A large builder of packaging and machine-tool axes needs an AC servo motor that drives slow feed screws and belt pulleys directly from an existing drive. It buys 10,000 a year and reopens the price every year, so the motor must be cheap to make in that number and leave room for later savings. Its machines are already drilled and wired, so every mounting and plug size below is fixed.

**Interfaces.** Flange 130 mm square; pilot 110 h7, 5 mm high; four 9 mm holes on a 145 mm circle, for M8 screws fitted from the motor side. Shaft 22 h6, ending 57 mm from the mounting face, with a 6 x 6 x 40 key and an M6 end thread. Round size 28 sockets, 4-pin for power and 15-pin for signals, both facing one side. Shaft and sockets arrive protected.

The motor is bolted to a steel frame in still air, among dust and coolant spray.

| Need | Target or limit |
|---|---|
| Torque at 1500 rpm | 15 N m continuous, 30 N m peak (2.3 kW) |
| Supply | 220 V three-phase, 9.5 A, 19 A peak |
| Feedback | incremental, 2500 lines, with commutation signals, 5 V |
| Cogging | 0.45 N m at most |
| Radial load at the middle of the key | 900 N |
| Bearing life at that load and 1500 rpm | 15,000 h |
| Length behind mounting face | 270 mm |
| Height above shaft axis, unplugged | 125 mm |
| Mass | 14.5 kg |
| Sealing, air temperature | IP65, -20 to +40 °C |
| Price ex works | €240 |

The maker is a mid-sized motor firm with machining, grinding, presses, winding, varnishing and test benches. It buys castings of all kinds, forgings, extrusions, plastics, rubber, sheet metal, coatings and catalogue parts from regional suppliers.

The designer's answer:

**What the ratings ask of the shaft**

15 N m at 157 rad/s is 2.36 kW. The peak of 30 N m puts 30 / 0.011 = 2,730 N on the key. Its straight flank is 34 mm long and stands 2.5 mm in the coupling, which gives 32 MPa.

The 900 N acts 34.5 mm in front of the mounting face. With bearing centres 14 and 177 mm behind it, the front bearing carries 900 x 211.5 / 163 = 1,168 N, and about 1,190 N with its share of the rotor's weight. The rear one carries under 300 N.

**Getting 15 N m out of a 130 mm square**

A faster motor of half the torque with a 2:1 gear would save about 60 mm of core. It would spend that length on gears, two more bearings and a second seal, and add backlash. I drive directly.

The mounting screws limit the diameter. An M8 head of 13 mm on the 145 circle comes within 66 mm of the axis. A housing tube of 64 mm radius clears it by 2 mm and leaves room for a core of 122 mm.

The rotor is 75 mm across and 120 mm long. Its surface must carry 15 / (2π x 0.0375² x 0.12) = 14 kPa of shear, within the 10 to 20 kPa usual for a naturally cooled magnet motor.

A distributed winding would run smoothly, but its crossing end turns stand about 30 mm out of the core, against 11 mm for coils on single teeth. Two ends add 38 mm, and the motor would be about 279 mm long. I use twelve teeth with one coil each and eight poles.

Each coil has 27 turns of two 0.9 mm wires, four coils in series per phase. At about 114 V per 1000 rpm, the torque constant is √3 x 114 / 104.7 = 1.89 N m/A, or 17.9 N m at 9.5 A before heat and saturation take their share. At 1500 rpm the motor generates 171 V, below the 220 V supply.

**Taking out the cogging**

Twelve teeth and eight poles cog every 15 degrees. Two rotor halves set 7.5 degrees apart cancel most of it. The rotor sheet has its poles 3.75 degrees off its driving tab, so turning over the rear 120 sheets gives the whole step from one die.

The NdFeB tiles are 7 mm thick. At 1500 rpm each 37 g tile pulls outward with 0.037 x 0.0336 x 157² = 31 N, so bonding and glass tape are enough and no metal sleeve is needed. The air gap is 1 mm.

At 1500 rpm the iron sees 100 Hz. Thinner sheet would lower the loss, but it costs more and doubles the press strokes if halved. The price settles on 0.5 mm M400-50A.

**A housing that grips and cools**

Each phase has about 32 m of the wire pair, 0.59 Ω when hot, so the copper loss at 9.5 A is 3 x 9.5² x 0.59, about 160 W. It leaves through the core's outside, so the core must sit tight in a finned wall.

Housing, shields and cover weigh about 2.3 kg in aluminium. In iron they would weigh 6.1 kg and take the motor from about 13 to 17 kg, above the limit.

A die-cast housing needs draft: one degree over 164 mm is 2.9 mm a side, all to be bored away. An extrusion in 6063 has straight fins and needs only a modest die. Four finned blocks stand on the tube, the screw heads sit in the corners between them, and the top keeps a plain strip for the power socket. The bores step down from 123 to 122 to 120 mm, so one chucking from the front cuts all three.

The core is 0.15 mm larger than its bore. At an estimated housing temperature of 105 °C, aluminium outgrows steel by 11.5e-6 x 122 x 85 = 0.12 mm, and 0.03 mm of grip is left. Two 4 mm dowels back it up. Alone, they would carry 30 N m at 20 MPa in shear.

**Shields, bearings and seals**

The front shield has a solid 14 mm flange. Pressure die casting tends to leave pores in such a section, so both shields are gravity die-cast in A356 and turned. The encoder cover and the power pedestal have walls mostly of about 3 to 4 mm and are pressure die-cast in A380.

The front 6205 locates the shaft, each ring held between a shoulder and a circlip. The rear 6204 slides against a wave washer: over the 163 mm span, housing and shaft can differ by 0.16 mm when hot. Two fixed bearings would load each other by that difference.

The C45 shaft is weakest in bending at the 24.4 mm relief under the front bearing's rear edge: 268 N x 157 mm / 1,426 mm³ = 29 MPa. The peak torque brings it to 35 MPa. Even tripled at the groove's corner, that is far below the steel's fatigue limit of about 280 MPa.

A lip seal runs on the 25 mm journal at 2 m/s. O-rings of 1.5 mm cord seal the shields and cover, and flat rubber seals the pedestal and sockets. Metal stops set the flat gaskets' squeeze at 23%. All this rubber is NBR, good to about 100 °C; beside a housing at 105 °C it must become HNBR before release.

**Feedback on the tail**

A separate encoder with its own bearings needs a coupling and more length. A bought hollow-shaft unit clamps directly on the 9.5 mm tail. Its body must not turn, yet must follow the shaft's run-out, so it hangs on a 0.3 mm stainless spring plate.

**Wires and sockets**

Three phase leads run loosely round the rear bearing boss, through a grommet, into the pedestal. The earth lead makes a turn round them, so it comes taut last. Above the housing, the height limit leaves about 37 mm for a pedestal under the capped socket; 24 mm is enough for the leads and solder cups. The signal wires are folded under their socket, so the cover can be drawn back to reach the plug.

**Building it and opening it again**

The stator is wound and varnished, and the housing, heated to 170 °C, goes over it. The rotor is pressed into the front shield's bearing, and this unit is guided in from the front on a fixture, because the magnets pull sideways. Rear shield, encoder and cover follow. The encoder's hub is turned to match the poles before its nut is tightened. Four cover screws give access to it later.

**Check against the brief**

- Interfaces: met as listed, with pilot 110 h7, holes on 145 mm and shaft 22 h6; casting draft brings the flange to 129.5 mm at its front face.
- Torque: to be tested, with the coils within class F's 155 °C. I expect about 16 N m at 9.5 A warm; 30 N m then needs about 18 A before saturation, of 19 A. Saturation must be worked out first; if it takes over 6%, the core must grow into the 29 mm of spare length.
- Supply: 171 V generated at full speed, of 220 V; the winding's drop at 19 A is to be worked out, and current to be tested with the torque.
- Feedback: 2500 lines, commutation and 5 V are met by the bought encoder; its temperature limit must be checked against the hot rear end.
- Cogging: to be tested; estimated at 1% of rated torque, 0.15 N m.
- Radial load: met, 105 MPa at the shaft's groove, of about 280.
- Bearing life: met as a rating life, (14,000 / 1,190)³ million turns, or 18,000 h against 15,000; the grease's life in the motor's heat is to be worked out from its maker's data and tested.
- Length: met, 241 mm of 270.
- Height: met, 112 mm of 125 over the power socket's cap.
- Mass: met by estimate, about 13 kg of 14.5.
- IP65 and temperature range: to be tested.
- Price: not costed; parts, labour and later savings must be worked out against €240. The 0.5 mm sheet, the extruded housing and the single rotor die serve it.
- Volume: the dies and moulds suit 10,000 a year.

The weak spots stay open, the heat first. Little shrink grip is left when hot, so the core's outside needs a tolerance that keeps it. The housing will be too hot to touch at full load, so before release it must get a hot-surface warning, and its manual must call for a guard wherever hands can reach it. There is no temperature sensor, so protection rests with the drive, which can't feel dust choking the fins. With no socket pin to spare, an insulated thermal switch in the coils must be added before release to break the encoder's 5 V feed, with a new hole through the rear shield for its leads, and a test must show that the drive then stops safely. The model doesn't yet have the warning, the switch or the hole for its leads. The dowel holes pierce the wall and rely on their press fit and the label over them; they must get sealing compound. An inward push on the shaft above the wave washer's 90 N takes up the bearing clearance; the buyer must be asked what push to expect.

design.py (build123d, millimetres) builds the pieces and their assembly, and ends with product, the parts list, where each made piece names the folder of its shop programs. Its other words: bodies: what moves as one, the first standing still; joins: how the copies of a body hold; joints: a tree, each at 0 in the pose drawn; flexible: thin and springy; cables: drawn only; order: each copy with the way it comes from, and how far; show: about six seconds of the product at work; stands: false if it is held, hung or bolted down; mounted: what a wall, door or bench holds; in_place: wound, tied or threaded where it sits; yearly: how many are made in a year; spec: the ratings, loads, sizes and flows of such a product; drives: what moves each axis; tolerances: datums, sizes and fits that matter, by piece. Part 1 of 2:

FILE: design.py
"""AC servo motor, 130 mm flange: 2.3 kW, 220 V, 9.5 A, 15 N m at 1500 rpm, 2500-line encoder.

Pieces on the motor's axis are built along z, with the shaft's end toward +z and the sockets toward +y.
Sizes that end in _Z are measured along the axis from the mounting face.
"""
from functools import cache
from math import asin, cos, degrees, hypot, lcm, radians, sin, sqrt, tan

from build123d import *


# Casting and fits
STOCK, COVER_STOCK = 1, 0.5  # machining stock on the shields and in the cover
DRAFT, CORE_DRAFT, FIN_DRAFT = 1, 2, 0.6
CAST_R, ROOT_R = 1.2, 2  # blends of the castings
LEAD_IN = 0.5
NOSE_R = 0.4  # root of turned shoulders
SPIGOT_PLAY = 0.04
TAP_DRILL = {3: 2.5, 4: 3.3, 5: 4.2, 6: 5.0}
PITCH = {3: 0.5, 4: 0.7, 5: 0.8, 6: 1.0, 8: 1.25}
CLEARANCE = {3: 3.4, 4: 4.5, 5: 5.5}
DRILL_POINT = 140
CORD, GLAND_W, GLAND_DEPTH, GLAND_AT = 1.5, 2, 1.15, 1.6  # O-ring grooves, 23% squeeze and 77% fill

# Front shield: flange 130 with a pilot of 110 h7 and four holes for M8 on a circle of 145
BODY_L = 241
FLANGE, FLANGE_T, FLANGE_R = 130, 14, 9
AXIS_H = FLANGE / 2
PILOT_D, PILOT_H = 110, 5
MOUNT_PCD, MOUNT_D = 145, 9
RECESS_D, RECESS_Z = 99, -2
HUB_D, HUB_Z = 68, 4
FACE_RIB_W, FACE_RIB_Z = 4.5, 2
WEB_T, RIB_W = 4.5, 3.6
SPIGOT_L, SPIGOT_WALL = 6.5, 4
SEAL_D, SEAL_W, SEAL_Z, THROAT_D = 40, 7, -3.5, 36
FRONT_BEARING, FRONT_BEARING_Z = (25, 33.6, 52, 15), -6.5  # 6205: bore, inner ring, outside, width
FRONT_BOSS_Z, BOSS_WALL = -26.5, 4.2
BORE_CLIP_D, BORE_CLIP_T, BORE_CLIP_W = 55, 2, 2.15  # groove to DIN 472
TIE_AT, TIE_BORE, TIE_SINK, TIE_L = (58.5, 35.5), 10, 5.2, 20  # M5 screws of both shields
TIE_THREAD = 15

# Housing
HOUSING_L, TUBE_R, BLOCK_W = 164, 64, 84
MID_RIB_W, FIN_T, FIN_PITCH, FIRST_FIN, FINS, END_FIN_T = 7, 2, 4.7, 6.5, 7, 3.3
TOP_GROOVES = 4  # on each side of the plain strip
GROOVE_MAX, GROOVE_AT_SCREW, GROOVE_R, FIN_R = 8, 2.2, 0.7, 0.4
FLANK_GROOVES, FLANK_GROOVE_W, FLANK_GROOVE_DEPTH = (52.3, 56.6, 60.9), 2.3, 1
RAW_BORE, FRONT_REGISTER, REAR_REGISTER, REGISTER_L = 119, 123, 120, 8
LEAD_HOLE_D, LEAD_HOLE_Z, EARTH_Z = 12, -164, -144.5
HOUSING_END_Z = -FLANGE_T - HOUSING_L
LABEL, LABEL_Z = (39, 30, 0.2), -68
DOWEL_D, DOWEL_L, DOWEL_HOLE, DOWEL_PITCH = 4, 6, 3.98, 20  # two dowels under the label clock the stator and back up the shrink fit
DOWEL_PLACES = [LABEL_Z - DOWEL_PITCH / 2, LABEL_Z + DOWEL_PITCH / 2]

# Rear shield
REAR_T, PAD_T = 12, 2
REAR_BEARING, REAR_BEARING_Z = (20, 28.6, 47, 14), -170  # 6204
REAR_PLAY, REAR_BOSS_H, WAVE_ROOM, REAR_HOLE_D = 0.02, 10, 3, 19
COVER_SPIGOT_D, COVER_SPIGOT_L = 70, 5
ENCODER_POST_AT, POST_D = 26.5, 10
COVER_Z = HOUSING_END_Z - REAR_T - PAD_T

# Encoder cover
COVER_L = BODY_L + COVER_Z
COVER_AF, COVER_LOBE_W, COVER_CORNER_R, COVER_BASE_T = 84, 54, 44, 8
CUP_D, CUP_END_D, COVER_WALL = 75.5, 73.5, 3
COVER_FIN_L, COVER_FIN_T, COVER_RIB_W = 38, 2.2, 16
COVER_FINS = (13.6, -13.6, -19.5, -25.4)
COVER_SCREW_AT, COVER_SCREW_L = (37, 21.5), 16
BOSS_TOP, BOSS_L, NOTCH_X, NOTCH_TOP = 53.5, 41.5, -16.5, 41.5
ENCODER_SOCKET_Z = -213

# Pedestal, sockets and caps
PEDESTAL, PEDESTAL_H, POWER_SOCKET_Z = 41, 24, -156
WELL, WELL_ARM, NARROW_WELL = 33, 23, 28
FLOOR_T, FOOT_AT, FOOT_L, FOOT_W, WINDOW = 4, (7, 12), 28, 7, (31.8, 15.8)
GASKET_T, GASKET_GAP, GASKET_W = 1.5, 1.15, 4
STOP_D = 5.2  # the sockets are screwed down on four stops, which set their gasket's squeeze
SOCKET_FLANGE, SOCKET_FLANGE_T, SOCKET_HOLES = 38, 3.5, 31  # round receptacle, shell size 28
BARREL_D, THREAD_D, SOCKET_H = 33, 34, 20.5
SOCKET_BORE, SOCKET_TAIL_D, SOCKET_TAIL_L, INSERT_D, INSERT_H, CUP_END = 29, 25, 4, 22, 7, 8
SOCKET_SCREW_L, SOCKET_THREAD = 12, 8.5
BEAD = 0.6  # holds the insert in its shell and the pins in the insert
CAP_D, CAP_H, CAP_RIM_D, CAP_TOP_T, CAP_GRIP = 37.4, 15.5, 40.5, 1.6, 0.6
CAP_RING, CAP_RING_DEPTH = (28, 36), 0.4
STRAP_W, STRAP_REACH, TAB_L = 8.5, 28, 5.5

# Stator: twelve teeth, 240 sheets
SHEET_T, SHEETS, CORE_Z = 0.5, 240, -31
CORE_L = SHEET_T * SHEETS
CORE_END_Z = CORE_Z - CORE_L
STATOR_D, STATOR_BORE, SHRINK_FIT = 122, 77, 0.15  # the housing goes on at 170 C, and still grips when it runs hot
TEETH, TOOTH_W, TOOTH_ROOT, SLOT_TOP, SLOT_MOUTH, SLOT_R = 12, 11, 53, 41, 3, 0.5
TOOTH_ANGLE = 360 / TEETH
STACK_HOLE_D, STACK_HOLE_R = 3, 57
KEYWAY_W, KEYWAY_R = DOWEL_D + 0.2, AXIS_H - DOWEL_L - 0.2
LINER_T, LINER_PROUD, WEDGE_T, WEDGE_W = 0.25, 2, 0.75, 9.4
INSULATOR_T, INSULATOR_H, INSULATOR_D, INSULATOR_BORE, CHEEK_T = 3, 11, 117, 78, 1.8
PEG_D, PEG_L = 2.3, 3
TURNS = 27  # on each tooth, for about 114 V at 1000 rpm
COIL_FROM, COIL_ROWS, COIL_GAP, COIL_BEND = 42.1, 8, 0.5, 1.5

# Rotor: eight poles
AIR_GAP, WRAP_T, MAGNET_T, POLES, TILES, MAGNET_ARC = 1, 0.4, 7, 8, 4, 40
TILE_PITCH, TILE_GAP = CORE_L / TILES, 0.3  # each pair of tiles drops in between a disc and the other half's nibs
TILE_L = TILE_PITCH - TILE_GAP
SKEW = 180 / lcm(TEETH, POLES)  # the rotor's halves stand half a cogging pitch apart
ROTOR_D = STATOR_BORE - 2 * AIR_GAP
YOKE_D = ROTOR_D - 2 * WRAP_T - 2 * MAGNET_T
NIB_W, NIB_H, PIN_HOLE_D, PIN_HOLE_R = 2.3, 1, 4, 23.5
SEAT_D, SEAT_FIT, DISC_T, DISC_D = 36, 0.04, 3, 73
DISC_FIT = 0.06  # the discs go on at 250 C, and still grip when the rotor runs hot
DISC_BORE = SEAT_D + SEAT_FIT - DISC_FIT
DRIVE_SLOT_W, DRIVE_SLOT_DEPTH = 6, 2.5

# Shaft: end 22 h6 with a key 6 x 6 x 40 to DIN 6885 and an end thread M6
SHAFT_D, SHAFT_L, STEP_Z = 22, 57, 7.5
KEY_W, KEY_L, KEY_FROM_TIP, KEY_SEAT, JACK_HOLE_AT = 6, 40, 2.5, 3.5, 8
KEY_Z = SHAFT_L - KEY_FROM_TIP - KEY_L / 2
KEY_ANGLE = 30
KEY_SEAT_W = KEY_W - 0.02  # P9
END_THREAD = 22
BEARING_FIT = 0.01  # k5
SHAFT_CLIP_D, SHAFT_CLIP_T, SHAFT_CLIP_W = 23.9, 1.2, 1.3  # groove to DIN 471
FRONT_SHOULDER_D, COLLAR_D, COLLAR_L, REAR_SHOULDER_D, NECK_D, TAIL_D = 31, 39, 3, 26, 16, 9.5
RELIEF_W, RELIEF_DEPTH, TAIL_THREAD_L = 2, 0.3, 11
SLEEVE_WALL, SLEEVE_L, SLEEVE_DRAFT, SLEEVE_GRIP = 1.1, 48, 0.6, 0.1

# Encoder: hollow shaft 3/8 inch
ENCODER_D, ENCODER_H, ENCODER_BORE, ENCODER_HUB_D, ENCODER_SCREW_AT = 36.8, 22.1, 9.53, 14, 14
ENCODER_BODY_H, BOARD_T, HUB_PROUD = 14, 1.6, 1.5
PLATE_T, PLATE_W, PLATE_R, PLATE_ARM_W = 0.3, 46, 7, 9
LEAF_W, LEAF_SLOT, PLATE_WINDOW, PLATE_EYE_D = 1, (32, 1.5), (30, 38), 8
PLATE_Z = COVER_Z - COVER_SPIGOT_L
SPACER_T = 1  # holds the encoder off the plate, so that the whole plate can flex
ENCODER_Z = PLATE_Z - PLATE_T - SPACER_T
HUB_FRONT_Z, HUB_END_Z = ENCODER_Z + HUB_PROUD, ENCODER_Z - ENCODER_H
HEADER, HEADER_TOP, PLUG_H, PLUG_PITCH, PLUG_GRIP = (18, 6), 16, 5, 2, 0.04
WASHER_T, SPRING_WASHER_T = 0.5, {3: 0.8, 4: 0.9, 8: 2}

FRONT_BEARING_END_Z = FRONT_BEARING_Z - FRONT_BEARING[3]
REAR_BEARING_END_Z = REAR_BEARING_Z - REAR_BEARING[3]
COLLAR_Z = CORE_Z + DISC_T
SEAT_END_Z = CORE_END_Z - DISC_T - 2
THREAD_Z = HUB_END_Z + 0.6
TAIL_END_Z = THREAD_Z - TAIL_THREAD_L
UP = (Align.CENTER, Align.CENTER, Align.MIN)
DOWN = (Align.CENTER, Align.CENTER, Align.MAX)


def turned(point, angle):
    """The point turned about the origin."""
    c, s = cos(radians(angle)), sin(radians(angle))
    return point[0] * c - point[1] * s, point[0] * s + point[1] * c


def quarters(point):
    return [turned(point, 90 * k) for k in range(4)]


def corners(dx, dy):
    return [(dx, dy), (-dx, dy), (-dx, -dy), (dx, -dy)]


def lean(length, angle):
    return length * tan(radians(angle))


def outline(points, plane=Plane.XY):
    """A face through the points; a third number rounds that corner."""
    with BuildSketch() as sketch:
        with BuildLine():
            Polyline([p[:2] for p in points], close=True)
        make_face()
        for x, y, radius in (p for p in points if len(p) == 3):
            fillet(sketch.vertices().sort_by_distance((x, y, 0))[0], radius)
    face = sketch.sketch.face()
    return plane * (face if face.normal_at().Z > 0 else -face)


def half_section(points):
    """A face through points (radius, z), to be revolved."""
    return outline(points, Plane.XZ)


def drafted(profile, start, end, angle, edge=0):
    """A prism from z = start to z = end, which narrows by the draft angle on its way; edge rounds its end."""
    with BuildPart() as prism:
        pull = (0, 0, 1 if end > start else -1)
        extrude(Pos(0, 0, start) * profile, abs(end - start), dir=pull)
        draft(prism.faces().filter_by(Plane.XY, reverse=True), Plane((0, 0, start), z_dir=pull), angle)
        if edge:
            fillet(prism.edges().group_by(Axis((0, 0, 0), pull))[-1], edge)
    return prism.part


def rounded_square(long, wide, radius):
    with BuildSketch() as sketch:
        RectangleRounded(long, wide, radius)
    return sketch.sketch


def cross_outline(across, arm, radius):
    """Four square lobes on a round core."""
    with BuildSketch() as sketch:
        Circle(radius)
        Rectangle(across, across, mode=Mode.INTERSECT)
        Rectangle(across, arm)
        Rectangle(arm, across)
        fillet(sketch.vertices(), CAST_R)
    return sketch.sketch


def drill_depth(size, thread):
    return thread + 3 * PITCH[size]


def tapped_hole(size, thread):
    """A blind tapped hole from z = 0 down, with the drill's point."""
    core, depth = TAP_DRILL[size] / 2, drill_depth(size, thread)
    with BuildPart() as hole:
        revolve(half_section([(0, 0), (size / 2, 0), (size / 2, -thread), (core, -thread), (core, -depth),
                              (0, -depth - lean(core, 90 - DRILL_POINT / 2))]), Axis.Z)
    return hole.part


def spigot(register, shoulder, length, way):
    """Radius and z along a spigot with its O-ring groove, from the shoulder to the tip."""
    r, root = (register - SPIGOT_PLAY) / 2, register / 2 - GLAND_DEPTH
    steps = [(r, GLAND_AT), (root, GLAND_AT), (root, GLAND_AT + GLAND_W), (r, GLAND_AT + GLAND_W), (r, length - LEAD_IN), (r - LEAD_IN, length)]
    return [(r, shoulder, NOSE_R), *((radius, shoulder + way * z) for radius, z in steps)]


TIE_POINTS = quarters(TIE_AT)
MOUNT_POINTS = quarters(turned((MOUNT_PCD / 2, 0), 45))
COVER_SCREW_POINTS = quarters(COVER_SCREW_AT)
SOCKET_SCREW_POINTS = corners(SOCKET_HOLES / 2, SOCKET_HOLES / 2)
FOOT_POINTS = corners(*FOOT_AT)
POST_POINTS = [(ENCODER_POST_AT, 0), (-ENCODER_POST_AT, 0)]
ENCODER_SCREW_POINTS = [(0, ENCODER_SCREW_AT), (0, -ENCODER_SCREW_AT)]
FRONT_BORE = [(SEAL_D / 2 + LEAD_IN, HUB_Z), (SEAL_D / 2, HUB_Z - LEAD_IN), (SEAL_D / 2, SEAL_Z, NOSE_R), (THROAT_D / 2, SEAL_Z),
              (THROAT_D / 2, FRONT_BEARING_Z), (FRONT_BEARING[2] / 2, FRONT_BEARING_Z, NOSE_R), (FRONT_BEARING[2] / 2, FRONT_BEARING_END_Z),
              (BORE_CLIP_D / 2, FRONT_BEARING_END_Z), (BORE_CLIP_D / 2, FRONT_BEARING_END_Z - BORE_CLIP_W),
              (FRONT_BEARING[2] / 2, FRONT_BEARING_END_Z - BORE_CLIP_W), (FRONT_BEARING[2] / 2, FRONT_BOSS_Z + LEAD_IN),
              (FRONT_BEARING[2] / 2 + LEAD_IN, FRONT_BOSS_Z)]


@cache
def front_casting():
    back, tip, web = -FLANGE_T - STOCK, -FLANGE_T - SPIGOT_L, RECESS_Z - WEB_T
    pilot, rim, seat = PILOT_D / 2 + STOCK + 0.2, FRONT_REGISTER / 2 + STOCK + 0.2, FRONT_BEARING[2] / 2
    inside, boss, boss_l = FRONT_REGISTER / 2 - SPIGOT_WALL, seat + BOSS_WALL, web - FRONT_BOSS_Z
    with BuildPart() as shield:
        with BuildSketch(Plane.XY.offset(back)):
            RectangleRounded(FLANGE, FLANGE, FLANGE_R)
        extrude(amount=FLANGE_T + 2 * STOCK, taper=DRAFT)
        Hole(inside + 1)
        # hub, recess, pilot, spigot and bearing boss; the hub is cast solid under its riser
        revolve(half_section([
            (0, HUB_Z), (HUB_D / 2, HUB_Z, CAST_R), (HUB_D / 2 + 1, RECESS_Z, ROOT_R), (RECESS_D / 2 - 0.5, RECESS_Z, ROOT_R),
            (RECESS_D / 2, PILOT_H, LEAD_IN), (pilot - 0.2, PILOT_H), (pilot, STOCK), (rim, STOCK), (rim, back), (rim - 0.2, tip), (inside, tip, LEAD_IN),
            (inside - lean(web - tip, CORE_DRAFT), web, ROOT_R), (boss + lean(boss_l, CORE_DRAFT), web, ROOT_R), (boss, FRONT_BOSS_Z, LEAD_IN),
            (seat - STOCK, FRONT_BOSS_Z), (seat - STOCK - lean(boss_l, CORE_DRAFT), FRONT_BEARING_Z - STOCK, ROOT_R), (0, FRONT_BEARING_Z - STOCK)]), Axis.Z)
        # four ribs in the recess, on the diagonals
        rib = drafted(rounded_square((RECESS_D - HUB_D) / 2 + 6, FACE_RIB_W + 1, 1.6), RECESS_Z, FACE_RIB_Z, 7, 0.8)
        with PolarLocations((HUB_D + RECESS_D) / 4, 4, 45):
            add(rib)
        # eight ribs from the bearing boss to the rim
        rib = drafted(rounded_square(inside - boss + 4, RIB_W, 0.8), web, -FLANGE_T, CORE_DRAFT)
        with PolarLocations((boss + inside) / 2, 8):
            add(rib)
    return shield.part


def make_front_shield():
    casting, tip = front_casting(), -FLANGE_T - SPIGOT_L
    with BuildPart() as shield:
        add(casting)
        revolve(half_section([(FLANGE, 0), (PILOT_D / 2, 0, NOSE_R), (PILOT_D / 2, PILOT_H - LEAD_IN), (PILOT_D / 2 - LEAD_IN, PILOT_H), (FLANGE, PILOT_H)]), Axis.Z, mode=Mode.SUBTRACT)
        revolve(half_section([(FLANGE, -FLANGE_T), *spigot(FRONT_REGISTER, -FLANGE_T, SPIGOT_L, -1), (FLANGE, tip)]), Axis.Z, mode=Mode.SUBTRACT)
        revolve(half_section([(0, HUB_Z), *FRONT_BORE, (0, FRONT_BOSS_Z)]), Axis.Z, mode=Mode.SUBTRACT)
        with Locations(*MOUNT_POINTS):
            CounterSinkHole(MOUNT_D / 2, MOUNT_D / 2 + LEAD_IN, counter_sink_angle=90)
        with Locations(*TIE_POINTS):
            CounterBoreHole(CLEARANCE[5] / 2, TIE_BORE / 2, TIE_SINK)
    return shield.part


@cache
def housing_profile():
    """The extrusion: a tube with four finned blocks; the grooves stop short over the screws."""
    edges = [MID_RIB_W / 2, *(FIRST_FIN + k * FIN_PITCH + side * FIN_T / 2 for k in range(FINS) for side in (-1, 1)), BLOCK_W / 2 - END_FIN_T]
    grooves = [((a + b) / 2, b - a) for a, b in zip(edges[::2], edges[1::2])]
    with BuildSketch() as profile:
        Circle(TUBE_R)
        Rectangle(FLANGE, BLOCK_W)
        Rectangle(BLOCK_W, FLANGE)
        for angle in (0, 90, 180, 270):
            for side in (-1, 1):
                for at, width in grooves[-TOP_GROOVES:] if angle == 90 else grooves:
                    over_screw = abs(side * at - TIE_AT[1]) < FIN_PITCH
                    depth = GROOVE_AT_SCREW if over_screw else min(AXIS_H - sqrt(TUBE_R ** 2 - at ** 2), GROOVE_MAX)
                    with Locations(Rot(0, 0, angle) * Pos(AXIS_H, side * at)):
                        RectangleRounded(2 * depth, width, GROOVE_R, mode=Mode.SUBTRACT)
                with Locations(*[Rot(0, 0, angle) * Pos(at, side * BLOCK_W / 2) for at in FLANK_GROOVES]):
                    RectangleRounded(FLANK_GROOVE_W, 2 * FLANK_GROOVE_DEPTH, LEAD_IN, mode=Mode.SUBTRACT)
        fillet([v for v in profile.vertices() if max(abs(v.X), abs(v.Y)) > AXIS_H - 0.01], FIN_R)
        Circle(RAW_BORE / 2, mode=Mode.SUBTRACT)
    return profile.sketch


HOUSING_BORE = [(FRONT_REGISTER / 2 + LEAD_IN, -FLANGE_T), (FRONT_REGISTER / 2, -FLANGE_T - 2 * LEAD_IN), (FRONT_REGISTER / 2, -FLANGE_T - REGISTER_L),
                (STATOR_D / 2, -FLANGE_T - REGISTER_L - 2), (STATOR_D / 2, CORE_END_Z), (REAR_REGISTER / 2, CORE_END_Z),
                (REAR_REGISTER / 2, HOUSING_END_Z + 2 * LEAD_IN), (REAR_REGISTER / 2 + LEAD_IN, HOUSING_END_Z)]
TOP_HOLES = [*((3, y, POWER_SOCKET_Z + x) for x, y in FOOT_POINTS), (4, 0, EARTH_Z), (LEAD_HOLE_D, 0, LEAD_HOLE_Z), *((DOWEL_HOLE, 0, z) for z in DOWEL_PLACES)]


def make_housing():
    profile, thread = housing_profile(), tapped_hole(5, TIE_THREAD)
    with BuildPart() as housing:
        extrude(Pos(0, 0, HOUSING_END_Z) * profile, HOUSING_L, dir=(0, 0, 1))
        revolve(half_section([(0, -FLANGE_T), *HOUSING_BORE, (0, HOUSING_END_Z)]), Axis.Z, mode=Mode.SUBTRACT)
        with Locations(*[Pos(x, y, z) * Rot(flip, 0, 0) for x, y in TIE_POINTS for z, flip in ((-FLANGE_T, 0), (HOUSING_END_Z, 180))]):
            add(thread, mode=Mode.SUBTRACT)
        for d, x, z in TOP_HOLES:  # under the pedestal and the label
            with Locations(Pos(x, AXIS_H, z) * Rot(-90, 0, 0)):
                Hole(d / 2, 10)
    return housing.part


REAR_SEAT_R = (REAR_BEARING[2] + REAR_PLAY) / 2
REAR_FLOOR = REAR_BEARING_END_Z - WAVE_ROOM - HOUSING_END_Z
PAD_FACE = -REAR_T - PAD_T
POST_FACE = PAD_FACE - COVER_SPIGOT_L
COVER_THREAD, POST_THREAD = 8.5, 6.5


@cache
def rear_casting():
    web, rim, inside = WEB_T - REAR_T, REAR_REGISTER / 2 + STOCK + 0.2, REAR_REGISTER / 2 - SPIGOT_WALL
    boss, boss_l, band = REAR_SEAT_R + BOSS_WALL, REAR_BOSS_H - web, COVER_SPIGOT_D / 2 + STOCK + 0.2
    with BuildPart() as shield:
        add(drafted(cross_outline(FLANGE, BLOCK_W, TUBE_R), STOCK, -REAR_T, DRAFT))
        fillet(shield.edges().group_by(Axis.Z)[0], 0.8)
        add(drafted(cross_outline(COVER_AF + 0.2, COVER_LOBE_W + 0.2, COVER_CORNER_R + 0.1), -REAR_T, PAD_FACE - STOCK, CORE_DRAFT))
        revolve(half_section([(rim, STOCK), (rim - 0.2, SPIGOT_L), (inside, SPIGOT_L, LEAD_IN), (inside - 1, STOCK)]), Axis.Z)
        revolve(half_section([(band, PAD_FACE - STOCK), (band - 0.2, POST_FACE), (band - 6, POST_FACE), (band - 6.3, PAD_FACE - STOCK)]), Axis.Z)
        with Locations(*[(x, y, PAD_FACE - STOCK) for x, y in POST_POINTS]):
            Cone(POST_D / 2, POST_D / 2 + 0.25, COVER_SPIGOT_L - STOCK, align=DOWN)
        # the hollow behind the coils, the bearing boss and its ribs
        revolve(half_section([(0, SPIGOT_L), (inside, SPIGOT_L), (inside - lean(SPIGOT_L - web, CORE_DRAFT), web, ROOT_R), (0, web)]), Axis.Z, mode=Mode.SUBTRACT)
        revolve(half_section([(0, web - 1), (boss + 3, web - 1), (boss + 3, web), (boss + lean(boss_l, CORE_DRAFT), web, ROOT_R), (boss, REAR_BOSS_H, LEAD_IN), (0, REAR_BOSS_H)]), Axis.Z)
        with BuildSketch(Plane.XY.offset(web)):
            with PolarLocations((boss + inside) / 2, 8, degrees(asin(COVER_SCREW_AT[1] / hypot(*COVER_SCREW_AT)))):
                Rectangle(inside - boss + 3, RIB_W)
        extrude(amount=-web - 2, taper=CORE_DRAFT)
        with Locations(*[(x, y, web) for x, y in COVER_SCREW_POINTS]):
            Cone(4.5, 4.1, -web, align=UP)
        revolve(half_section([(0, REAR_BOSS_H), (REAR_SEAT_R - STOCK, REAR_BOSS_H), (REAR_SEAT_R - STOCK - lean(boss_l, CORE_DRAFT), REAR_FLOOR + STOCK, ROOT_R),
                              (0, REAR_FLOOR + STOCK)]), Axis.Z, mode=Mode.SUBTRACT)
    return shield.part


REAR_BORE = [(REAR_SEAT_R + LEAD_IN, REAR_BOSS_H), (REAR_SEAT_R, REAR_BOSS_H - LEAD_IN), (REAR_SEAT_R, REAR_FLOOR, NOSE_R), (REAR_HOLE_D / 2, REAR_FLOOR)]


def make_rear_shield():
    casting, cover_thread, post_thread = rear_casting(), tapped_hole(4, COVER_THREAD), tapped_hole(3, POST_THREAD)
    with BuildPart() as shield:
        add(casting)
        revolve(half_section([(FLANGE, 0), *spigot(REAR_REGISTER, 0, SPIGOT_L, 1), (FLANGE, SPIGOT_L)]), Axis.Z, mode=Mode.SUBTRACT)
        revolve(half_section([(FLANGE, PAD_FACE), *spigot(COVER_SPIGOT_D, PAD_FACE, COVER_SPIGOT_L, -1), (FLANGE, POST_FACE)]), Axis.Z, mode=Mode.SUBTRACT)
        revolve(half_section([(0, REAR_BOSS_H), *REAR_BORE, (REAR_HOLE_D / 2, POST_FACE), (0, POST_FACE)]), Axis.Z, mode=Mode.SUBTRACT)
        with Locations(*[Pos(x, y, -REAR_T) * Rot(180, 0, 0) for x, y in TIE_POINTS]):
            CounterBoreHole(CLEARANCE[5] / 2, TIE_BORE / 2, TIE_SINK, REAR_T)
        with Locations(*[Pos(x, y, PAD_FACE) * Rot(180, 0, 0) for x, y in COVER_SCREW_POINTS]):
            add(cover_thread, mode=Mode.SUBTRACT)
        with Locations(*[Pos(x, y, POST_FACE) * Rot(180, 0, 0) for x, y in POST_POINTS]):
            add(post_thread, mode=Mode.SUBTRACT)
    return shield.part


def well_outline(long, wide):
    """The room under a socket: a cross that leaves a post for each screw."""
    a, b, arm = long / 2, wide / 2, WELL_ARM / 2
    quarter = [(a, arm), (arm, arm), (arm, b)]
    points = [(sx * x, sy * y) for sx, sy in corners(1, 1) for x, y in quarter[::sx * sy]]
    return outline([(x, y, CAST_R) for x, y in points])


def socket_stop():
    with BuildPart() as stop:
        Cone(STOP_D / 2, STOP_D / 2 - 0.1, GASKET_GAP, align=UP)
    return stop.part


BOSS_PLANE = Plane((0, BOSS_TOP, ENCODER_SOCKET_Z - COVER_Z), x_dir=(0, 0, 1), z_dir=(0, 1, 0))
WELL_DEPTH, RELIEF_POCKET_AT = 26, (18, 37)
COVER_REGISTER = [(COVER_SPIGOT_D / 2 + LEAD_IN + 0.05, 0), (COVER_SPIGOT_D / 2 + 0.05, -2 * LEAD_IN),
                  (COVER_SPIGOT_D / 2 + 0.05, -COVER_SPIGOT_L - 0.5), (COVER_SPIGOT_D / 2 - 1.45, -COVER_SPIGOT_L - 2)]


@cache
def cover_room():
    """What the core forms."""
    mouth, depth = COVER_SPIGOT_D / 2 - COVER_STOCK, COVER_L - COVER_WALL
    with BuildPart() as room:
        revolve(half_section([(0, 0), (mouth, 0), (mouth - lean(depth, 1.5), -depth, 2), (0, -depth)]), Axis.Z)
    return room.part


@cache
def cover_well():
    """What the slide forms."""
    return BOSS_PLANE * drafted(well_outline(WELL, NARROW_WELL), 0, -WELL_DEPTH, CORE_DRAFT)


@cache
def cover_casting():
    room, well, stop = cover_room(), cover_well(), socket_stop()
    tip, half = COVER_AF / 2 - 0.3, PEDESTAL / 2
    with BuildPart() as cover:
        add(drafted(cross_outline(COVER_AF, COVER_LOBE_W, COVER_CORNER_R), 0, -COVER_BASE_T, DRAFT))
        revolve(half_section([(0, -COVER_BASE_T), (CUP_D / 2, -COVER_BASE_T), (CUP_END_D / 2, -COVER_L, CAST_R), (0, -COVER_L)]), Axis.Z)
        # on each side a broad rib and four fins; on top the socket's boss leaves room for one fin
        for angle in (0, 90, 180, 270):
            ribs = [(COVER_FINS[-1], COVER_FIN_T)] if angle == 90 else [(0, COVER_RIB_W), *((at, COVER_FIN_T) for at in COVER_FINS)]
            for at, width in ribs:
                root = sqrt((CUP_END_D / 2 - 1) ** 2 - (abs(at) + width / 2) ** 2)
                rib = outline([(root, at - width / 2), (tip, at - width / 2, 0.8), (tip, at + width / 2, 0.8), (root, at + width / 2)])
                add(Rot(0, 0, angle) * drafted(rib, -COVER_BASE_T, -COVER_FIN_L, FIN_DRAFT, 0.3))
        # the boss, notched over the screw beside it
        boss = [(half, 26), (half, BOSS_TOP + 1), (-half, BOSS_TOP + 1), (-half, NOTCH_TOP, 0.8), (NOTCH_X, NOTCH_TOP, CAST_R), (NOTCH_X, 26)]
        add(drafted(outline(boss), 0, -BOSS_L, FIN_DRAFT))
        with Locations((0, BOSS_TOP, 0)):
            Box(PEDESTAL + 2, 2, COVER_L, align=(Align.CENTER, Align.MIN, Align.MAX), mode=Mode.SUBTRACT)
        add(room, mode=Mode.SUBTRACT)
        add(well, mode=Mode.SUBTRACT)
        with Locations(BOSS_PLANE):
            with Locations(*SOCKET_SCREW_POINTS):
                add(stop)
        with Locations(RELIEF_POCKET_AT):  # cores out the boss's heavy corner
            Cone(1.7, 2, 5.5, align=DOWN, mode=Mode.SUBTRACT)
    return cover.part


def make_encoder_cover():
    casting, thread = cover_casting(), tapped_hole(3, SOCKET_THREAD)
    with BuildPart() as cover:
        add(casting)
        revolve(half_section([(0, 0), *COVER_REGISTER, (0, COVER_REGISTER[-1][1])]), Axis.Z, mode=Mode.SUBTRACT)
        with Locations(*COVER_SCREW_POINTS):
            Hole(CLEARANCE[4] / 2, COVER_BASE_T)
        with Locations(BOSS_PLANE.offset(GASKET_GAP)):
            with Locations(*SOCKET_SCREW_POINTS):
                add(thread, mode=Mode.SUBTRACT)
    return cover.part


@cache
def pedestal_casting():
    """It stands on two feet, which set the squeeze of the gasket round them."""
    stop = socket_stop()
    with BuildPart() as pedestal:
        add(drafted(rounded_square(PEDESTAL, PEDESTAL, 1.5), PEDESTAL_H, GASKET_GAP, DRAFT))
        foot = drafted(rounded_square(FOOT_L, FOOT_W, 2), GASKET_GAP, 0, 10)
        with Locations((0, FOOT_AT[1]), (0, -FOOT_AT[1])):
            add(foot)
        add(drafted(well_outline(WELL + 0.5, WELL), PEDESTAL_H, FLOOR_T, CORE_DRAFT), mode=Mode.SUBTRACT)
        add(drafted(rounded_square(*WINDOW, 2), FLOOR_T, GASKET_GAP, 4), mode=Mode.SUBTRACT)
        with Locations(*[(x, y, PEDESTAL_H) for x, y in SOCKET_SCREW_POINTS]):
            add(stop)
    return pedestal.part


def make_pedestal():
    casting, thread = pedestal_casting(), tapped_hole(3, SOCKET_THREAD)
    with BuildPart() as pedestal:
        add(casting)
        with Locations(*[(x, y, FLOOR_T) for x, y in FOOT_POINTS]):
            Hole(CLEARANCE[3] / 2, FLOOR_T)
        with Locations(*[(x, y, PEDESTAL_H + GASKET_GAP) for x, y in SOCKET_SCREW_POINTS]):
            add(thread, mode=Mode.SUBTRACT)
    return pedestal.part


GASKET_OUTSIDE = PEDESTAL - 1


def make_pedestal_gasket():
    with BuildPart() as gasket:
        with BuildSketch():
            RectangleRounded(GASKET_OUTSIDE, GASKET_OUTSIDE, 1.5)
            RectangleRounded(GASKET_OUTSIDE - 2 * GASKET_W, GASKET_OUTSIDE - 2 * GASKET_W, 1.5, mode=Mode.SUBTRACT)
        extrude(amount=GASKET_T)
    return gasket.part


def make_label():
    with BuildPart() as label:
        with BuildSketch():
            RectangleRounded(*LABEL[:2], 1.5)
        extrude(amount=LABEL[2])
    return label.part


CAP_TOP = (GASKET_T + GASKET_GAP) / 2 + SOCKET_H + CAP_TOP_T
CAP_BORE, STOP_HOLE_D = THREAD_D - CAP_GRIP, STOP_D + 0.2


def make_dust_cap():
    """Cap, pull tab, strap and the socket's gasket in one moulding."""
    under, rim = CAP_TOP - CAP_TOP_T, CAP_RIM_D / 2
    with BuildPart() as cap:
        revolve(half_section([(0, CAP_TOP), (rim, CAP_TOP, 0.4), (rim, under), (CAP_D / 2, under), (CAP_D / 2, CAP_TOP - CAP_H, 0.6),
                              (CAP_BORE / 2, CAP_TOP - CAP_H), (CAP_BORE / 2, under), (0, under)]), Axis.Z)
        with BuildSketch(Plane.XY.offset(under)):
            with Locations((0, rim + TAB_L / 2 - 2)):
                Rectangle(STRAP_W, TAB_L + 4)
            fillet(vertices().group_by(Axis.Y)[-1], 3.5)
            Circle(rim - 1, mode=Mode.SUBTRACT)
        extrude(amount=CAP_TOP_T)
        with BuildSketch(Plane.YZ):
            with BuildLine():
                FilletPolyline([(1 - rim, CAP_TOP - GASKET_T / 2), (-STRAP_REACH - 1, CAP_TOP - GASKET_T / 2), (4 - STRAP_REACH, GASKET_T / 2),
                                (1 - SOCKET_FLANGE / 2, GASKET_T / 2)], radius=5)
                offset(amount=GASKET_T / 2)
            make_face()
        extrude(amount=STRAP_W / 2, both=True)
        with BuildSketch():
            RectangleRounded(SOCKET_FLANGE + 0.6, SOCKET_FLANGE + 0.6, 3)
            Circle(THREAD_D / 2, mode=Mode.SUBTRACT)
            with Locations(*SOCKET_SCREW_POINTS):
                Circle(STOP_HOLE_D / 2, mode=Mode.SUBTRACT)
        extrude(amount=GASKET_T)
        with BuildSketch(Plane.XY.offset(CAP_TOP)):
            Circle(CAP_RING[1] / 2)
            Circle(CAP_RING[0] / 2, mode=Mode.SUBTRACT)
        extrude(amount=-CAP_RING_DEPTH, mode=Mode.SUBTRACT)
    return cap.part


HALF_SLOT = TOOTH_ANGLE / 2
SLOT_SHOULDER = (SLOT_TOP, lean(SLOT_TOP, HALF_SLOT) - TOOTH_W / 2 / cos(radians(HALF_SLOT)))
SLOT_CORNER = turned((TOOTH_ROOT, -TOOTH_W / 2), HALF_SLOT)
SLOT_APEX = (TOOTH_ROOT / cos(radians(HALF_SLOT)), 0)
SLOT_SIDE = [(STATOR_BORE / 2 - 1.5, SLOT_MOUTH / 2), (SLOT_TOP, SLOT_MOUTH / 2), SLOT_SHOULDER, (*SLOT_CORNER, SLOT_R)]
SLOT = [*SLOT_SIDE, (*SLOT_APEX, SLOT_R), *((p[0], -p[1], *p[2:]) for p in SLOT_SIDE[::-1])]
STACK_HOLES = [turned((STACK_HOLE_R, 0), 2 * k * TOOTH_ANGLE) for k in range(TEETH // 2)]
KEYWAY = [(STATOR_D / 2 + 1, KEYWAY_W / 2), (KEYWAY_R, KEYWAY_W / 2, 0.3), (KEYWAY_R, -KEYWAY_W / 2, 0.3), (STATOR_D / 2 + 1, -KEYWAY_W / 2)]


def make_stator_lamination():
    slot, keyway = outline(SLOT), outline(KEYWAY)
    with BuildPart() as sheet:
        with BuildSketch():
            Circle((STATOR_D + SHRINK_FIT) / 2)
            Circle(STATOR_BORE / 2, mode=Mode.SUBTRACT)
            with PolarLocations(0, TEETH, HALF_SLOT):
                add(slot, mode=Mode.SUBTRACT)
            with Locations(*STACK_HOLES):
                Circle(STACK_HOLE_D / 2, mode=Mode.SUBTRACT)
            with PolarLocations(0, TEETH // 2, TOOTH_ANGLE):
                add(keyway, mode=Mode.SUBTRACT)
        extrude(amount=SHEET_T)
    return sheet.part


def make_end_insulator():
    """It covers the end of each tooth, and has a cheek on either side of each coil."""
    bore, side, cheek = INSULATOR_BORE / 2, TOOTH_W / 2 - 0.1, COIL_FROM - 0.2
    tip = outline([(bore, -7.5), (bore + 1.1, -7.5), (SLOT_TOP, -side + 0.6), (cheek, -side + 0.6), (cheek, side - 0.6), (SLOT_TOP, side - 0.6), (bore + 1.1, 7.5), (bore, 7.5)])
    saddle = outline([(-side, 0), (side, 0), (side - 0.05, INSULATOR_T, 1.2), (0.05 - side, INSULATOR_T, 1.2)], Plane.YZ.offset(bore + 1))
    with BuildPart() as insulator:
        with BuildSketch():
            Circle(INSULATOR_D / 2)
            RegularPolygon(TOOTH_ROOT, TEETH, major_radius=False, rotation=HALF_SLOT, mode=Mode.SUBTRACT)
        extrude(amount=INSULATOR_T)
        for k in range(TEETH):
            extrude(Rot(0, 0, k * TOOTH_ANGLE) * saddle, TOOTH_ROOT - bore - 1)
            extrude(Rot(0, 0, k * TOOTH_ANGLE) * tip, INSULATOR_H, taper=FIN_DRAFT)
        with BuildSketch(Plane.XY.offset(INSULATOR_T)):
            with PolarLocations(TOOTH_ROOT + 0.1 + CHEEK_T / 2, TEETH):
                Rectangle(CHEEK_T, 2 * TOOTH_W)
        extrude(amount=INSULATOR_H - INSULATOR_T, taper=FIN_DRAFT)
        with Locations(*STACK_HOLES):
            Cone(PEG_D / 2 - 0.1, PEG_D / 2, PEG_L, align=DOWN)
    return insulator.part


LINER_L = CORE_L + 2 * LINER_PROUD
WEDGE_AT = SLOT_TOP + LINER_T


def make_slot_liner():
    """It lines the slot up to its mouth, so that the wedge laps over both lips, and stands out of the core at each end."""
    inner_shoulder = (WEDGE_AT, lean(WEDGE_AT, HALF_SLOT) - (TOOTH_W / 2 + LINER_T) / cos(radians(HALF_SLOT)))
    inner_corner = turned((TOOTH_ROOT - LINER_T, -TOOTH_W / 2 - LINER_T), HALF_SLOT)
    side = [(*SLOT_CORNER, SLOT_R), (*SLOT_SHOULDER, SLOT_R), (SLOT_TOP, SLOT_MOUTH / 2), (WEDGE_AT, SLOT_MOUTH / 2),
            (*inner_shoulder, SLOT_R - LINER_T), (*inner_corner, SLOT_R - LINER_T)]
    inner_apex = ((TOOTH_ROOT - LINER_T) / cos(radians(HALF_SLOT)), 0, SLOT_R - LINER_T)
    with BuildPart() as liner:
        extrude(outline([(*SLOT_APEX, SLOT_R), *side, inner_apex, *((p[0], -p[1], *p[2:]) for p in side[::-1])]), LINER_L)
    return liner.part


def make_slot_wedge():
    with BuildPart() as wedge:
        with BuildSketch():
            RectangleRounded(LINER_L, WEDGE_W, 1)
        extrude(amount=WEDGE_T)
    return wedge.part


COIL_ROW = (TOOTH_ROOT - LINER_T - COIL_FROM) / COIL_ROWS
COIL_EYE = (TOOTH_W + 2 * LINER_T, CORE_L + 2 * INSULATOR_T)


def coil_build(row):
    """How thick a row of the coil may grow before it meets its neighbour."""
    return lean(COIL_FROM + row * COIL_ROW, HALF_SLOT) - COIL_GAP - COIL_EYE[0] / 2


def make_coil():
    """Two wires of 0.9 mm, wound together round a tooth that lies along x."""
    with BuildPart() as coil:
        for row in range(COIL_ROWS):
            build = coil_build(row)
            with BuildSketch(Plane.YZ.offset(COIL_FROM + row * COIL_ROW)):
                RectangleRounded(COIL_EYE[0] + 2 * build, COIL_EYE[1] + 2 * build, COIL_BEND + build)
                RectangleRounded(*COIL_EYE, 1, mode=Mode.SUBTRACT)
            extrude(amount=COIL_ROW)
        for side in (-1, 1):  # the turns that bear on the wedges
            reach, under = (COIL_EYE[0] / 2, COIL_EYE[0] / 2 + coil_build(0) - 0.4), (WEDGE_AT + WEDGE_T) / cos(radians(HALF_SLOT))
            extrude(outline([*((under - lean(s, HALF_SLOT), side * s) for s in reach), *((COIL_FROM, side * s) for s in reach[::-1])]), CORE_L / 2, both=True)
    return coil.part


PIN_HOLES = quarters(turned((PIN_HOLE_R, 0), 45))
TAB_W, TAB_TIP = DRIVE_SLOT_W - 0.1, SEAT_D / 2 - DRIVE_SLOT_DEPTH + 0.4


@cache
def rotor_profile():
    """A ring with a nib between each two poles, and a tab that keys it to the shaft; the poles lie half the skew off the tab."""
    with BuildSketch() as profile:
        Circle(YOKE_D / 2)
        with PolarLocations(YOKE_D / 2, POLES, 180 / POLES + SKEW / 2):
            Rectangle(2 * NIB_H, NIB_W)
        Circle(SEAT_D / 2, mode=Mode.SUBTRACT)
        with Locations((0, TAB_TIP + 2)):
            RectangleRounded(TAB_W, 4, 0.4)
        with Locations(*PIN_HOLES):
            Circle(PIN_HOLE_D / 2, mode=Mode.SUBTRACT)
    return profile.sketch


def make_rotor_lamination():
    profile = rotor_profile()
    with BuildPart() as sheet:
        extrude(profile, SHEET_T)
    return sheet.part


def make_balance_disc():
    with BuildPart() as disc:
        Cylinder(DISC_D / 2, DISC_T, align=UP)
        with Locations((0, 0, DISC_T)):
            CounterSinkHole(DISC_BORE / 2, DISC_BORE / 2 + LEAD_IN, counter_sink_angle=90)
    return disc.part


def make_magnet():
    with BuildPart() as magnet:
        tile = half_section([(YOKE_D / 2, 0), (YOKE_D / 2 + MAGNET_T, 0), (YOKE_D / 2 + MAGNET_T, TILE_L), (YOKE_D / 2, TILE_L)])
        revolve(Rot(0, 0, -MAGNET_ARC / 2) * tile, Axis.Z, MAGNET_ARC)
    return magnet.part


def ring(bore, outside, height):
    with BuildPart() as part:
        Cylinder(outside / 2, height, align=UP)
        Hole(bore / 2)
    return part.part


def make_magnet_wrap():
    return ring(ROTOR_D - 2 * WRAP_T, ROTOR_D, CORE_L)


FRONT_JOURNAL, REAR_JOURNAL, CORE_SEAT = FRONT_BEARING[0] + BEARING_FIT, REAR_BEARING[0] + BEARING_FIT, SEAT_D + SEAT_FIT
# each step of the shaft from its end to the collar: diameter, z where it starts, chamfer
FRONT_STEPS = [(SHAFT_D, SHAFT_L, 1), (FRONT_JOURNAL, STEP_Z, 0.5), (FRONT_SHOULDER_D, FRONT_BEARING_END_Z, 0.5), (COLLAR_D, COLLAR_Z + COLLAR_L, 0.5)]
REAR_STEPS = [(8, TAIL_END_Z, 0.8), (TAIL_D, THREAD_Z, 0.3), (NECK_D, HUB_FRONT_Z, 0.5), (REAR_JOURNAL, REAR_BEARING_END_Z - 1.5, 0.8),
              (REAR_SHOULDER_D, REAR_BEARING_Z, 0.5), (CORE_SEAT, SEAT_END_Z, 1), (COLLAR_D, COLLAR_Z, 0.3)]
# circlip groove, grinding reliefs and the thread's relief: diameter, z of the rear flank, width
SHAFT_GROOVES = [(SHAFT_CLIP_D, FRONT_BEARING_Z, SHAFT_CLIP_W), (FRONT_BEARING[0] - 2 * RELIEF_DEPTH, FRONT_BEARING_END_Z, RELIEF_W),
                 (SEAT_D - 2 * RELIEF_DEPTH, COLLAR_Z - 0.9, 0.9), (REAR_BEARING[0] - 2 * RELIEF_DEPTH, REAR_BEARING_Z - RELIEF_W, RELIEF_W),
                 (TAIL_D - 2 * RELIEF_DEPTH, HUB_FRONT_Z - RELIEF_W, RELIEF_W), (6.2, THREAD_Z - RELIEF_W, RELIEF_W)]
DRIVE_SLOT_Z = CORE_Z + DISC_T - 0.5
CENTRE_D, END_CENTRE_D = 3, 8


def shaft_side(steps, way):
    """Radius and z along the steps; way is the direction from that end toward the collar."""
    points = []
    for d, z, chamfer_size in steps:
        points += [(points[-1][0], z, NOSE_R)] if points else []
        points += [(d / 2 - chamfer_size, z), (d / 2, z + way * chamfer_size)]
    return points


def make_shaft():
    thread = tapped_hole(6, END_THREAD)
    with BuildPart() as shaft:
        revolve(half_section([(0, SHAFT_L), *shaft_side(FRONT_STEPS, -1), *shaft_side(REAR_STEPS, 1)[::-1], (0, TAIL_END_Z)]), Axis.Z)
        for d, z, width in SHAFT_GROOVES:
            revolve(half_section([(d / 2, z), (COLLAR_D, z), (COLLAR_D, z + width), (d / 2, z + width)]), Axis.Z, mode=Mode.SUBTRACT)
        with Locations((0, 0, SHAFT_L)):
            add(thread, mode=Mode.SUBTRACT)
            Cone(0, END_CENTRE_D / 2, lean(END_CENTRE_D / 2, 60), align=DOWN, mode=Mode.SUBTRACT)
        with Locations((0, 0, TAIL_END_Z)):
            Cone(CENTRE_D / 2, 0, lean(CENTRE_D / 2, 60), align=UP, mode=Mode.SUBTRACT)
        with BuildSketch(Plane((0, SHAFT_D / 2 - KEY_SEAT, KEY_Z), x_dir=(0, 0, 1), z_dir=(0, 1, 0))):
            SlotOverall(KEY_L, KEY_SEAT_W)
        extrude(amount=KEY_W, mode=Mode.SUBTRACT)
        with BuildSketch(Plane((0, SEAT_D / 2 - DRIVE_SLOT_DEPTH, 0), x_dir=(0, 0, 1), z_dir=(0, 1, 0))):
            with Locations(((DRIVE_SLOT_Z + SEAT_END_Z - DRIVE_SLOT_W) / 2, 0)):
                SlotOverall(DRIVE_SLOT_Z - SEAT_END_Z + DRIVE_SLOT_W, DRIVE_SLOT_W)
        extrude(amount=DRIVE_SLOT_W, mode=Mode.SUBTRACT)
    return shaft.part


def make_key():
    with BuildPart() as key:
        with BuildSketch():
            SlotOverall(KEY_L, KEY_W)
        extrude(amount=KEY_W)
        chamfer(key.edges().group_by(Axis.Z)[-1], 0.3)
        with Locations((KEY_L / 2 - JACK_HOLE_AT, 0)):
            Hole(1.5)
    return key.part

def sleeve_outline(wall):
    """Round over the shaft, which it grips, with a ridge over the key."""
    with BuildSketch() as sketch:
        Circle(SHAFT_D / 2 - SLEEVE_GRIP + wall)
        with Locations((0, SHAFT_D / 2 - 2)):
            RectangleRounded(KEY_W + 0.4 + 2 * wall, 2 * (KEY_W - KEY_SEAT + 2.2 + wall), 0.3 + wall)
        fillet([v for v in sketch.vertices() if 0 < v.Y < SHAFT_D / 2 + wall], 0.5)
    return sketch.sketch


@cache
def sleeve_room():
    """The bore is straight: the soft sleeve is blown off its core."""
    profile = sleeve_outline(0)
    with BuildPart() as room:
        extrude(profile, -SLEEVE_L)
    return room.part


def make_shaft_sleeve():
    room, outside = sleeve_room(), drafted(sleeve_outline(SLEEVE_WALL + lean(SLEEVE_L, SLEEVE_DRAFT)), -SLEEVE_L, SLEEVE_WALL, SLEEVE_DRAFT)
    with BuildPart() as sleeve:
        add(outside)
        chamfer(sleeve.edges().group_by(Axis.Z)[-1], 0.6)
        add(room, mode=Mode.SUBTRACT)
    return sleeve.part


@cache
def plate_profile():
    """A frame on two crossed pairs of leaves: stiff against turning, soft along the shaft and across it."""
    with BuildSketch() as window:
        Rectangle(*PLATE_WINDOW)
        with Locations(*ENCODER_SCREW_POINTS):
            Rectangle(PLATE_W, LEAF_W, mode=Mode.SUBTRACT)
            Circle(PLATE_EYE_D / 2, mode=Mode.SUBTRACT)
        fillet(window.vertices(), LEAF_W)
    with BuildSketch() as profile:
        RectangleRounded(PLATE_W, PLATE_W, PLATE_R)
        SlotCenterToCenter(2 * ENCODER_POST_AT, PLATE_ARM_W)
        fillet([v for v in profile.vertices() if abs(v.Y) < PLATE_ARM_W and abs(v.X) < ENCODER_POST_AT - 1], LEAF_W)
        add(window.sketch, mode=Mode.SUBTRACT)
        with GridLocations(PLATE_W - 2 * LEAF_W - LEAF_SLOT[1], 0, 2, 1):
            SlotOverall(*LEAF_SLOT, rotation=90, mode=Mode.SUBTRACT)
    return profile.sketch


def make_spring_plate():
    profile = plate_profile()
    with BuildPart() as plate:
        extrude(profile, PLATE_T)
        with Locations(*POST_POINTS, *ENCODER_SCREW_POINTS):
            Hole(CLEARANCE[3] / 2)
    return plate.part


# Bought parts
def make_encoder_body():
    with BuildPart() as body:
        Cylinder(ENCODER_D / 2, ENCODER_BODY_H, align=DOWN)
        Hole(ENCODER_HUB_D / 2 + 0.05)
        with Locations((0, 0, 4 - ENCODER_BODY_H)):
            Cylinder(ENCODER_D / 2 - 2, 4, align=DOWN, mode=Mode.SUBTRACT)
        with Locations(*ENCODER_SCREW_POINTS):
            Hole(1.5, 7)
    return body.part


def make_encoder_board():
    """With the reader under it, and the line drivers and the keyed header on it."""
    with BuildPart() as board:
        Cylinder(ENCODER_D / 2, BOARD_T, align=DOWN)
        Hole(ENCODER_HUB_D / 2 + 0.5)
        with Locations((0, -12, 0)):
            Box(8, 5, 1.2, align=UP)
        with Locations((-12, -2, -BOARD_T), (12, -2, -BOARD_T)):
            Box(4.4, 10, 1.6, align=DOWN)
        with Locations(*[(x, -13, -BOARD_T) for x in (-6, -2, 2, 6)]):
            Box(1.3, 2, 1, align=DOWN)
        with Locations((0, HEADER_TOP - 3.5, -BOARD_T)):
            Box(HEADER[0], 7, HEADER[1], align=DOWN)
        with Locations((0, HEADER_TOP - 2, -BOARD_T - HEADER[1] / 2)):
            Box(HEADER[0] - 1.6, 4, HEADER[1] - 1.6, mode=Mode.SUBTRACT)
            Box(PLUG_PITCH + 0.2, 4, HEADER[1], align=DOWN, mode=Mode.SUBTRACT)
    return board.part


def make_encoder_hub():
    with BuildPart() as hub:
        Cylinder(ENCODER_HUB_D / 2, ENCODER_H + HUB_PROUD, align=DOWN)
        with Locations((0, 0, 3.5 - HUB_PROUD - ENCODER_BODY_H)):
            Cylinder(15, 1, align=DOWN)  # the glass disc
        CounterSinkHole(ENCODER_BORE / 2, ENCODER_BORE / 2 + 0.3, counter_sink_angle=90)
    return hub.part


def make_encoder_plug():
    with BuildPart() as plug:
        Box(HEADER[1] - 1.6 + PLUG_GRIP, HEADER[0] - 1.6, 4, align=DOWN)
        Box(HEADER[1] - 0.5, HEADER[0], PLUG_H, align=UP)
        Box(HEADER[1] / 2 - 0.25, PLUG_PITCH, 4, align=(Align.MAX, Align.CENTER, Align.MAX))  # the key
    return plug.part


POWER_PINS = [turned((6.5, 0), angle) for angle in (0, 90, 180, 270)]  # earth, U, V, W
SIGNAL_PINS = [((1.5 - row) * 4.2, (k - (count - 1) / 2) * 4.2) for row, count in enumerate((3, 4, 4, 4)) for k in range(count)]


def make_socket_shell():
    with BuildPart() as shell:
        with BuildSketch():
            RectangleRounded(SOCKET_FLANGE, SOCKET_FLANGE, 3)
            with Locations(*SOCKET_SCREW_POINTS):
                Circle(CLEARANCE[3] / 2, mode=Mode.SUBTRACT)
        extrude(amount=SOCKET_FLANGE_T)
        revolve(half_section([(0, -SOCKET_TAIL_L), (SOCKET_TAIL_D / 2, -SOCKET_TAIL_L), (SOCKET_TAIL_D / 2, 0), (BARREL_D / 2, 0), (BARREL_D / 2, 7),
                              (THREAD_D / 2, 7.5), (THREAD_D / 2, SOCKET_H - 1), (THREAD_D / 2 - 1, SOCKET_H), (0, SOCKET_H)]), Axis.Z)
        Hole(INSERT_D / 2)
        Cylinder(INSERT_D / 2 + BEAD, 2, align=UP, mode=Mode.SUBTRACT)
        with Locations((0, 0, INSERT_H)):
            Cylinder(SOCKET_BORE / 2, SOCKET_H, align=UP, mode=Mode.SUBTRACT)
        with Locations((SOCKET_BORE / 2, 0, INSERT_H)):
            Box(2.4, 2.5, SOCKET_H - INSERT_H - 2, align=UP)  # the key that clocks the plug
    return shell.part


def socket_insert(pins, d):
    with BuildPart() as insert:
        with BuildSketch(Plane.XY.offset(-SOCKET_TAIL_L)):
            Circle(INSERT_D / 2)
            with Locations(*pins):
                Circle(d / 2, mode=Mode.SUBTRACT)
        extrude(amount=SOCKET_TAIL_L + INSERT_H)
        with BuildSketch():
            Circle(INSERT_D / 2 + BEAD)
            Circle(INSERT_D / 2, mode=Mode.SUBTRACT)
        extrude(amount=2)
        with Locations(*pins):
            Cylinder(d / 2 + BEAD, 2, align=UP, mode=Mode.SUBTRACT)
    return insert.part


def socket_pin(d):
    with BuildPart() as pin:
        revolve(half_section([(0, -CUP_END), (d / 2, -CUP_END), (d / 2, SOCKET_H - 4), (d / 4, SOCKET_H - 3), (0, SOCKET_H - 3)]), Axis.Z)
        Cylinder(d / 2 + BEAD, 2, align=UP)
    return pin.part


def make_grommet():
    with BuildPart() as grommet:
        revolve(half_section([(4.6, 1), (7.2, 1), (7.2, 0), (LEAD_HOLE_D / 2 + 0.1, 0), (LEAD_HOLE_D / 2 + 0.1, -5.4),
                              (6.9, -5.4), (5.6, -6.4), (4.6, -6.4)]), Axis.Z)
    return grommet.part


LUG_T, LUG_REACH, LUG_H, LUG_ANGLE = 0.8, 6.5, 6, -45


def make_earth_lug():
    with BuildPart() as lug:
        with BuildSketch():
            Circle(4)
            Rectangle(LUG_REACH, 3.6, align=(Align.MAX, Align.CENTER))
            Circle(2.15, mode=Mode.SUBTRACT)
        extrude(amount=LUG_T)
        with Locations((-LUG_REACH, 0, 0)):
            Cylinder(1.9, LUG_H, align=UP)
    return lug.part


def ball_track(size, play):
    bore, _, outside, width = size
    with BuildPart() as track:
        with Locations((0, 0, width / 2)):
            Torus((bore + outside) / 4, 0.28 * (outside - bore) / 2 + play)
    return track.part


def inner_ring(size):
    (bore, shoulder, _, width), track = size, ball_track(size, 0.03)
    with BuildPart() as inner:
        revolve(half_section([(bore / 2 + 0.6, 0), (shoulder / 2, 0), (shoulder / 2, width), (bore / 2 + 0.6, width), (bore / 2, width - 0.6), (bore / 2, 0.6)]), Axis.Z)
        add(track, mode=Mode.SUBTRACT)
    return inner.part


def outer_ring(size):
    """With the balls and both seals."""
    (_, shoulder, outside, width), balls = size, ball_track(size, 0)
    a, b, lip = shoulder / 2 + 0.3, outside / 2, outside / 2 - 3.5
    with BuildPart() as outer:
        revolve(half_section([(a, 0.4), (lip, 0.4), (lip, 0), (b - 0.6, 0), (b, 0.6), (b, width - 0.6), (b - 0.6, width), (lip, width), (lip, width - 0.4), (a, width - 0.4)]), Axis.Z)
        add(balls)
    return outer.part


WAVE_T, WAVE_PRELOAD = 0.6, 0.3  # free it is 4.5 high and fitted presses with 90 N; drawn near its fitted height


def make_wave_washer():
    rise = (WAVE_ROOM + WAVE_PRELOAD - WAVE_T) / 2
    rims = [Edge.make_spline([Vector(*turned((r, 0), a), rise * (1 + cos(radians(3 * a)))) for a in range(0, 360, 15)], periodic=True) for r in (20.2, 23.2)]
    with BuildPart() as washer:
        add(Solid.extrude(Face.make_surface_from_curves(*rims), (0, 0, WAVE_T)))
    return washer.part


def make_shaft_circlip():
    with BuildPart() as clip:
        with BuildSketch():
            with Locations((0, -0.6)):
                Circle(SHAFT_CLIP_D / 2 + 2.4)
            with Locations((-2.8, 14), (2.8, 14)):
                Circle(2.2)
                Circle(1, mode=Mode.SUBTRACT)
            Circle(SHAFT_CLIP_D / 2, mode=Mode.SUBTRACT)
            Rectangle(1.6, SEAL_D, align=(Align.CENTER, Align.MIN), mode=Mode.SUBTRACT)
        extrude(amount=SHAFT_CLIP_T)
    return clip.part


def make_bore_circlip():
    with BuildPart() as clip:
        with BuildSketch():
            Circle(BORE_CLIP_D / 2)
            with Locations((0, 0.9)):
                Circle(BORE_CLIP_D / 2 - 3.8, mode=Mode.SUBTRACT)
            with Locations((-8.5, 22), (8.5, 22)):
                Circle(3)
                Circle(1.25, mode=Mode.SUBTRACT)
            Rectangle(12, BORE_CLIP_D, align=(Align.CENTER, Align.MIN), mode=Mode.SUBTRACT)
        extrude(amount=BORE_CLIP_T)
    return clip.part


def make_shaft_seal():
    lip, rim = FRONT_BEARING[0] / 2, SEAL_D / 2 + 0.05
    with BuildPart() as seal:
        revolve(half_section([(rim - 0.6, 0), (rim, 0.6), (rim, SEAL_W - 0.4), (rim - 0.4, SEAL_W), (rim - 2, SEAL_W), (rim - 2.4, SEAL_W - 0.5), (lip + 2.4, SEAL_W - 0.5),
                              (lip + 2, SEAL_W), (lip, SEAL_W), (lip + 0.9, SEAL_W - 1.5), (lip + 0.9, 3.5), (lip - 0.25, 1.8), (lip + 0.9, 0.6), (lip + 2.6, 0.6),
                              (lip + 2.6, SEAL_W - 2), (rim - 1.8, SEAL_W - 2), (rim - 1.8, 0)]), Axis.Z)
    return seal.part


def o_ring(register):
    with BuildPart() as seal:
        Torus(register / 2 - GLAND_DEPTH + CORD / 2, CORD / 2)
    return seal.part


def cap_screw(d, length):
    head, key = {3: (5.5, 2.5), 5: (8.5, 4)}[d]
    with BuildPart() as screw:
        revolve(half_section([(0, d), (head / 2 - d / 12, d), (head / 2, 0.9 * d), (head / 2, 0), (d / 2, 0), (d / 2, 0.12 * d - length), (0.38 * d, -length), (0, -length)]), Axis.Z)
        with BuildSketch(Plane.XY.offset(d)):
            RegularPolygon(key / 2, 6, major_radius=False)
        extrude(amount=-0.55 * d, mode=Mode.SUBTRACT)
    return screw.part
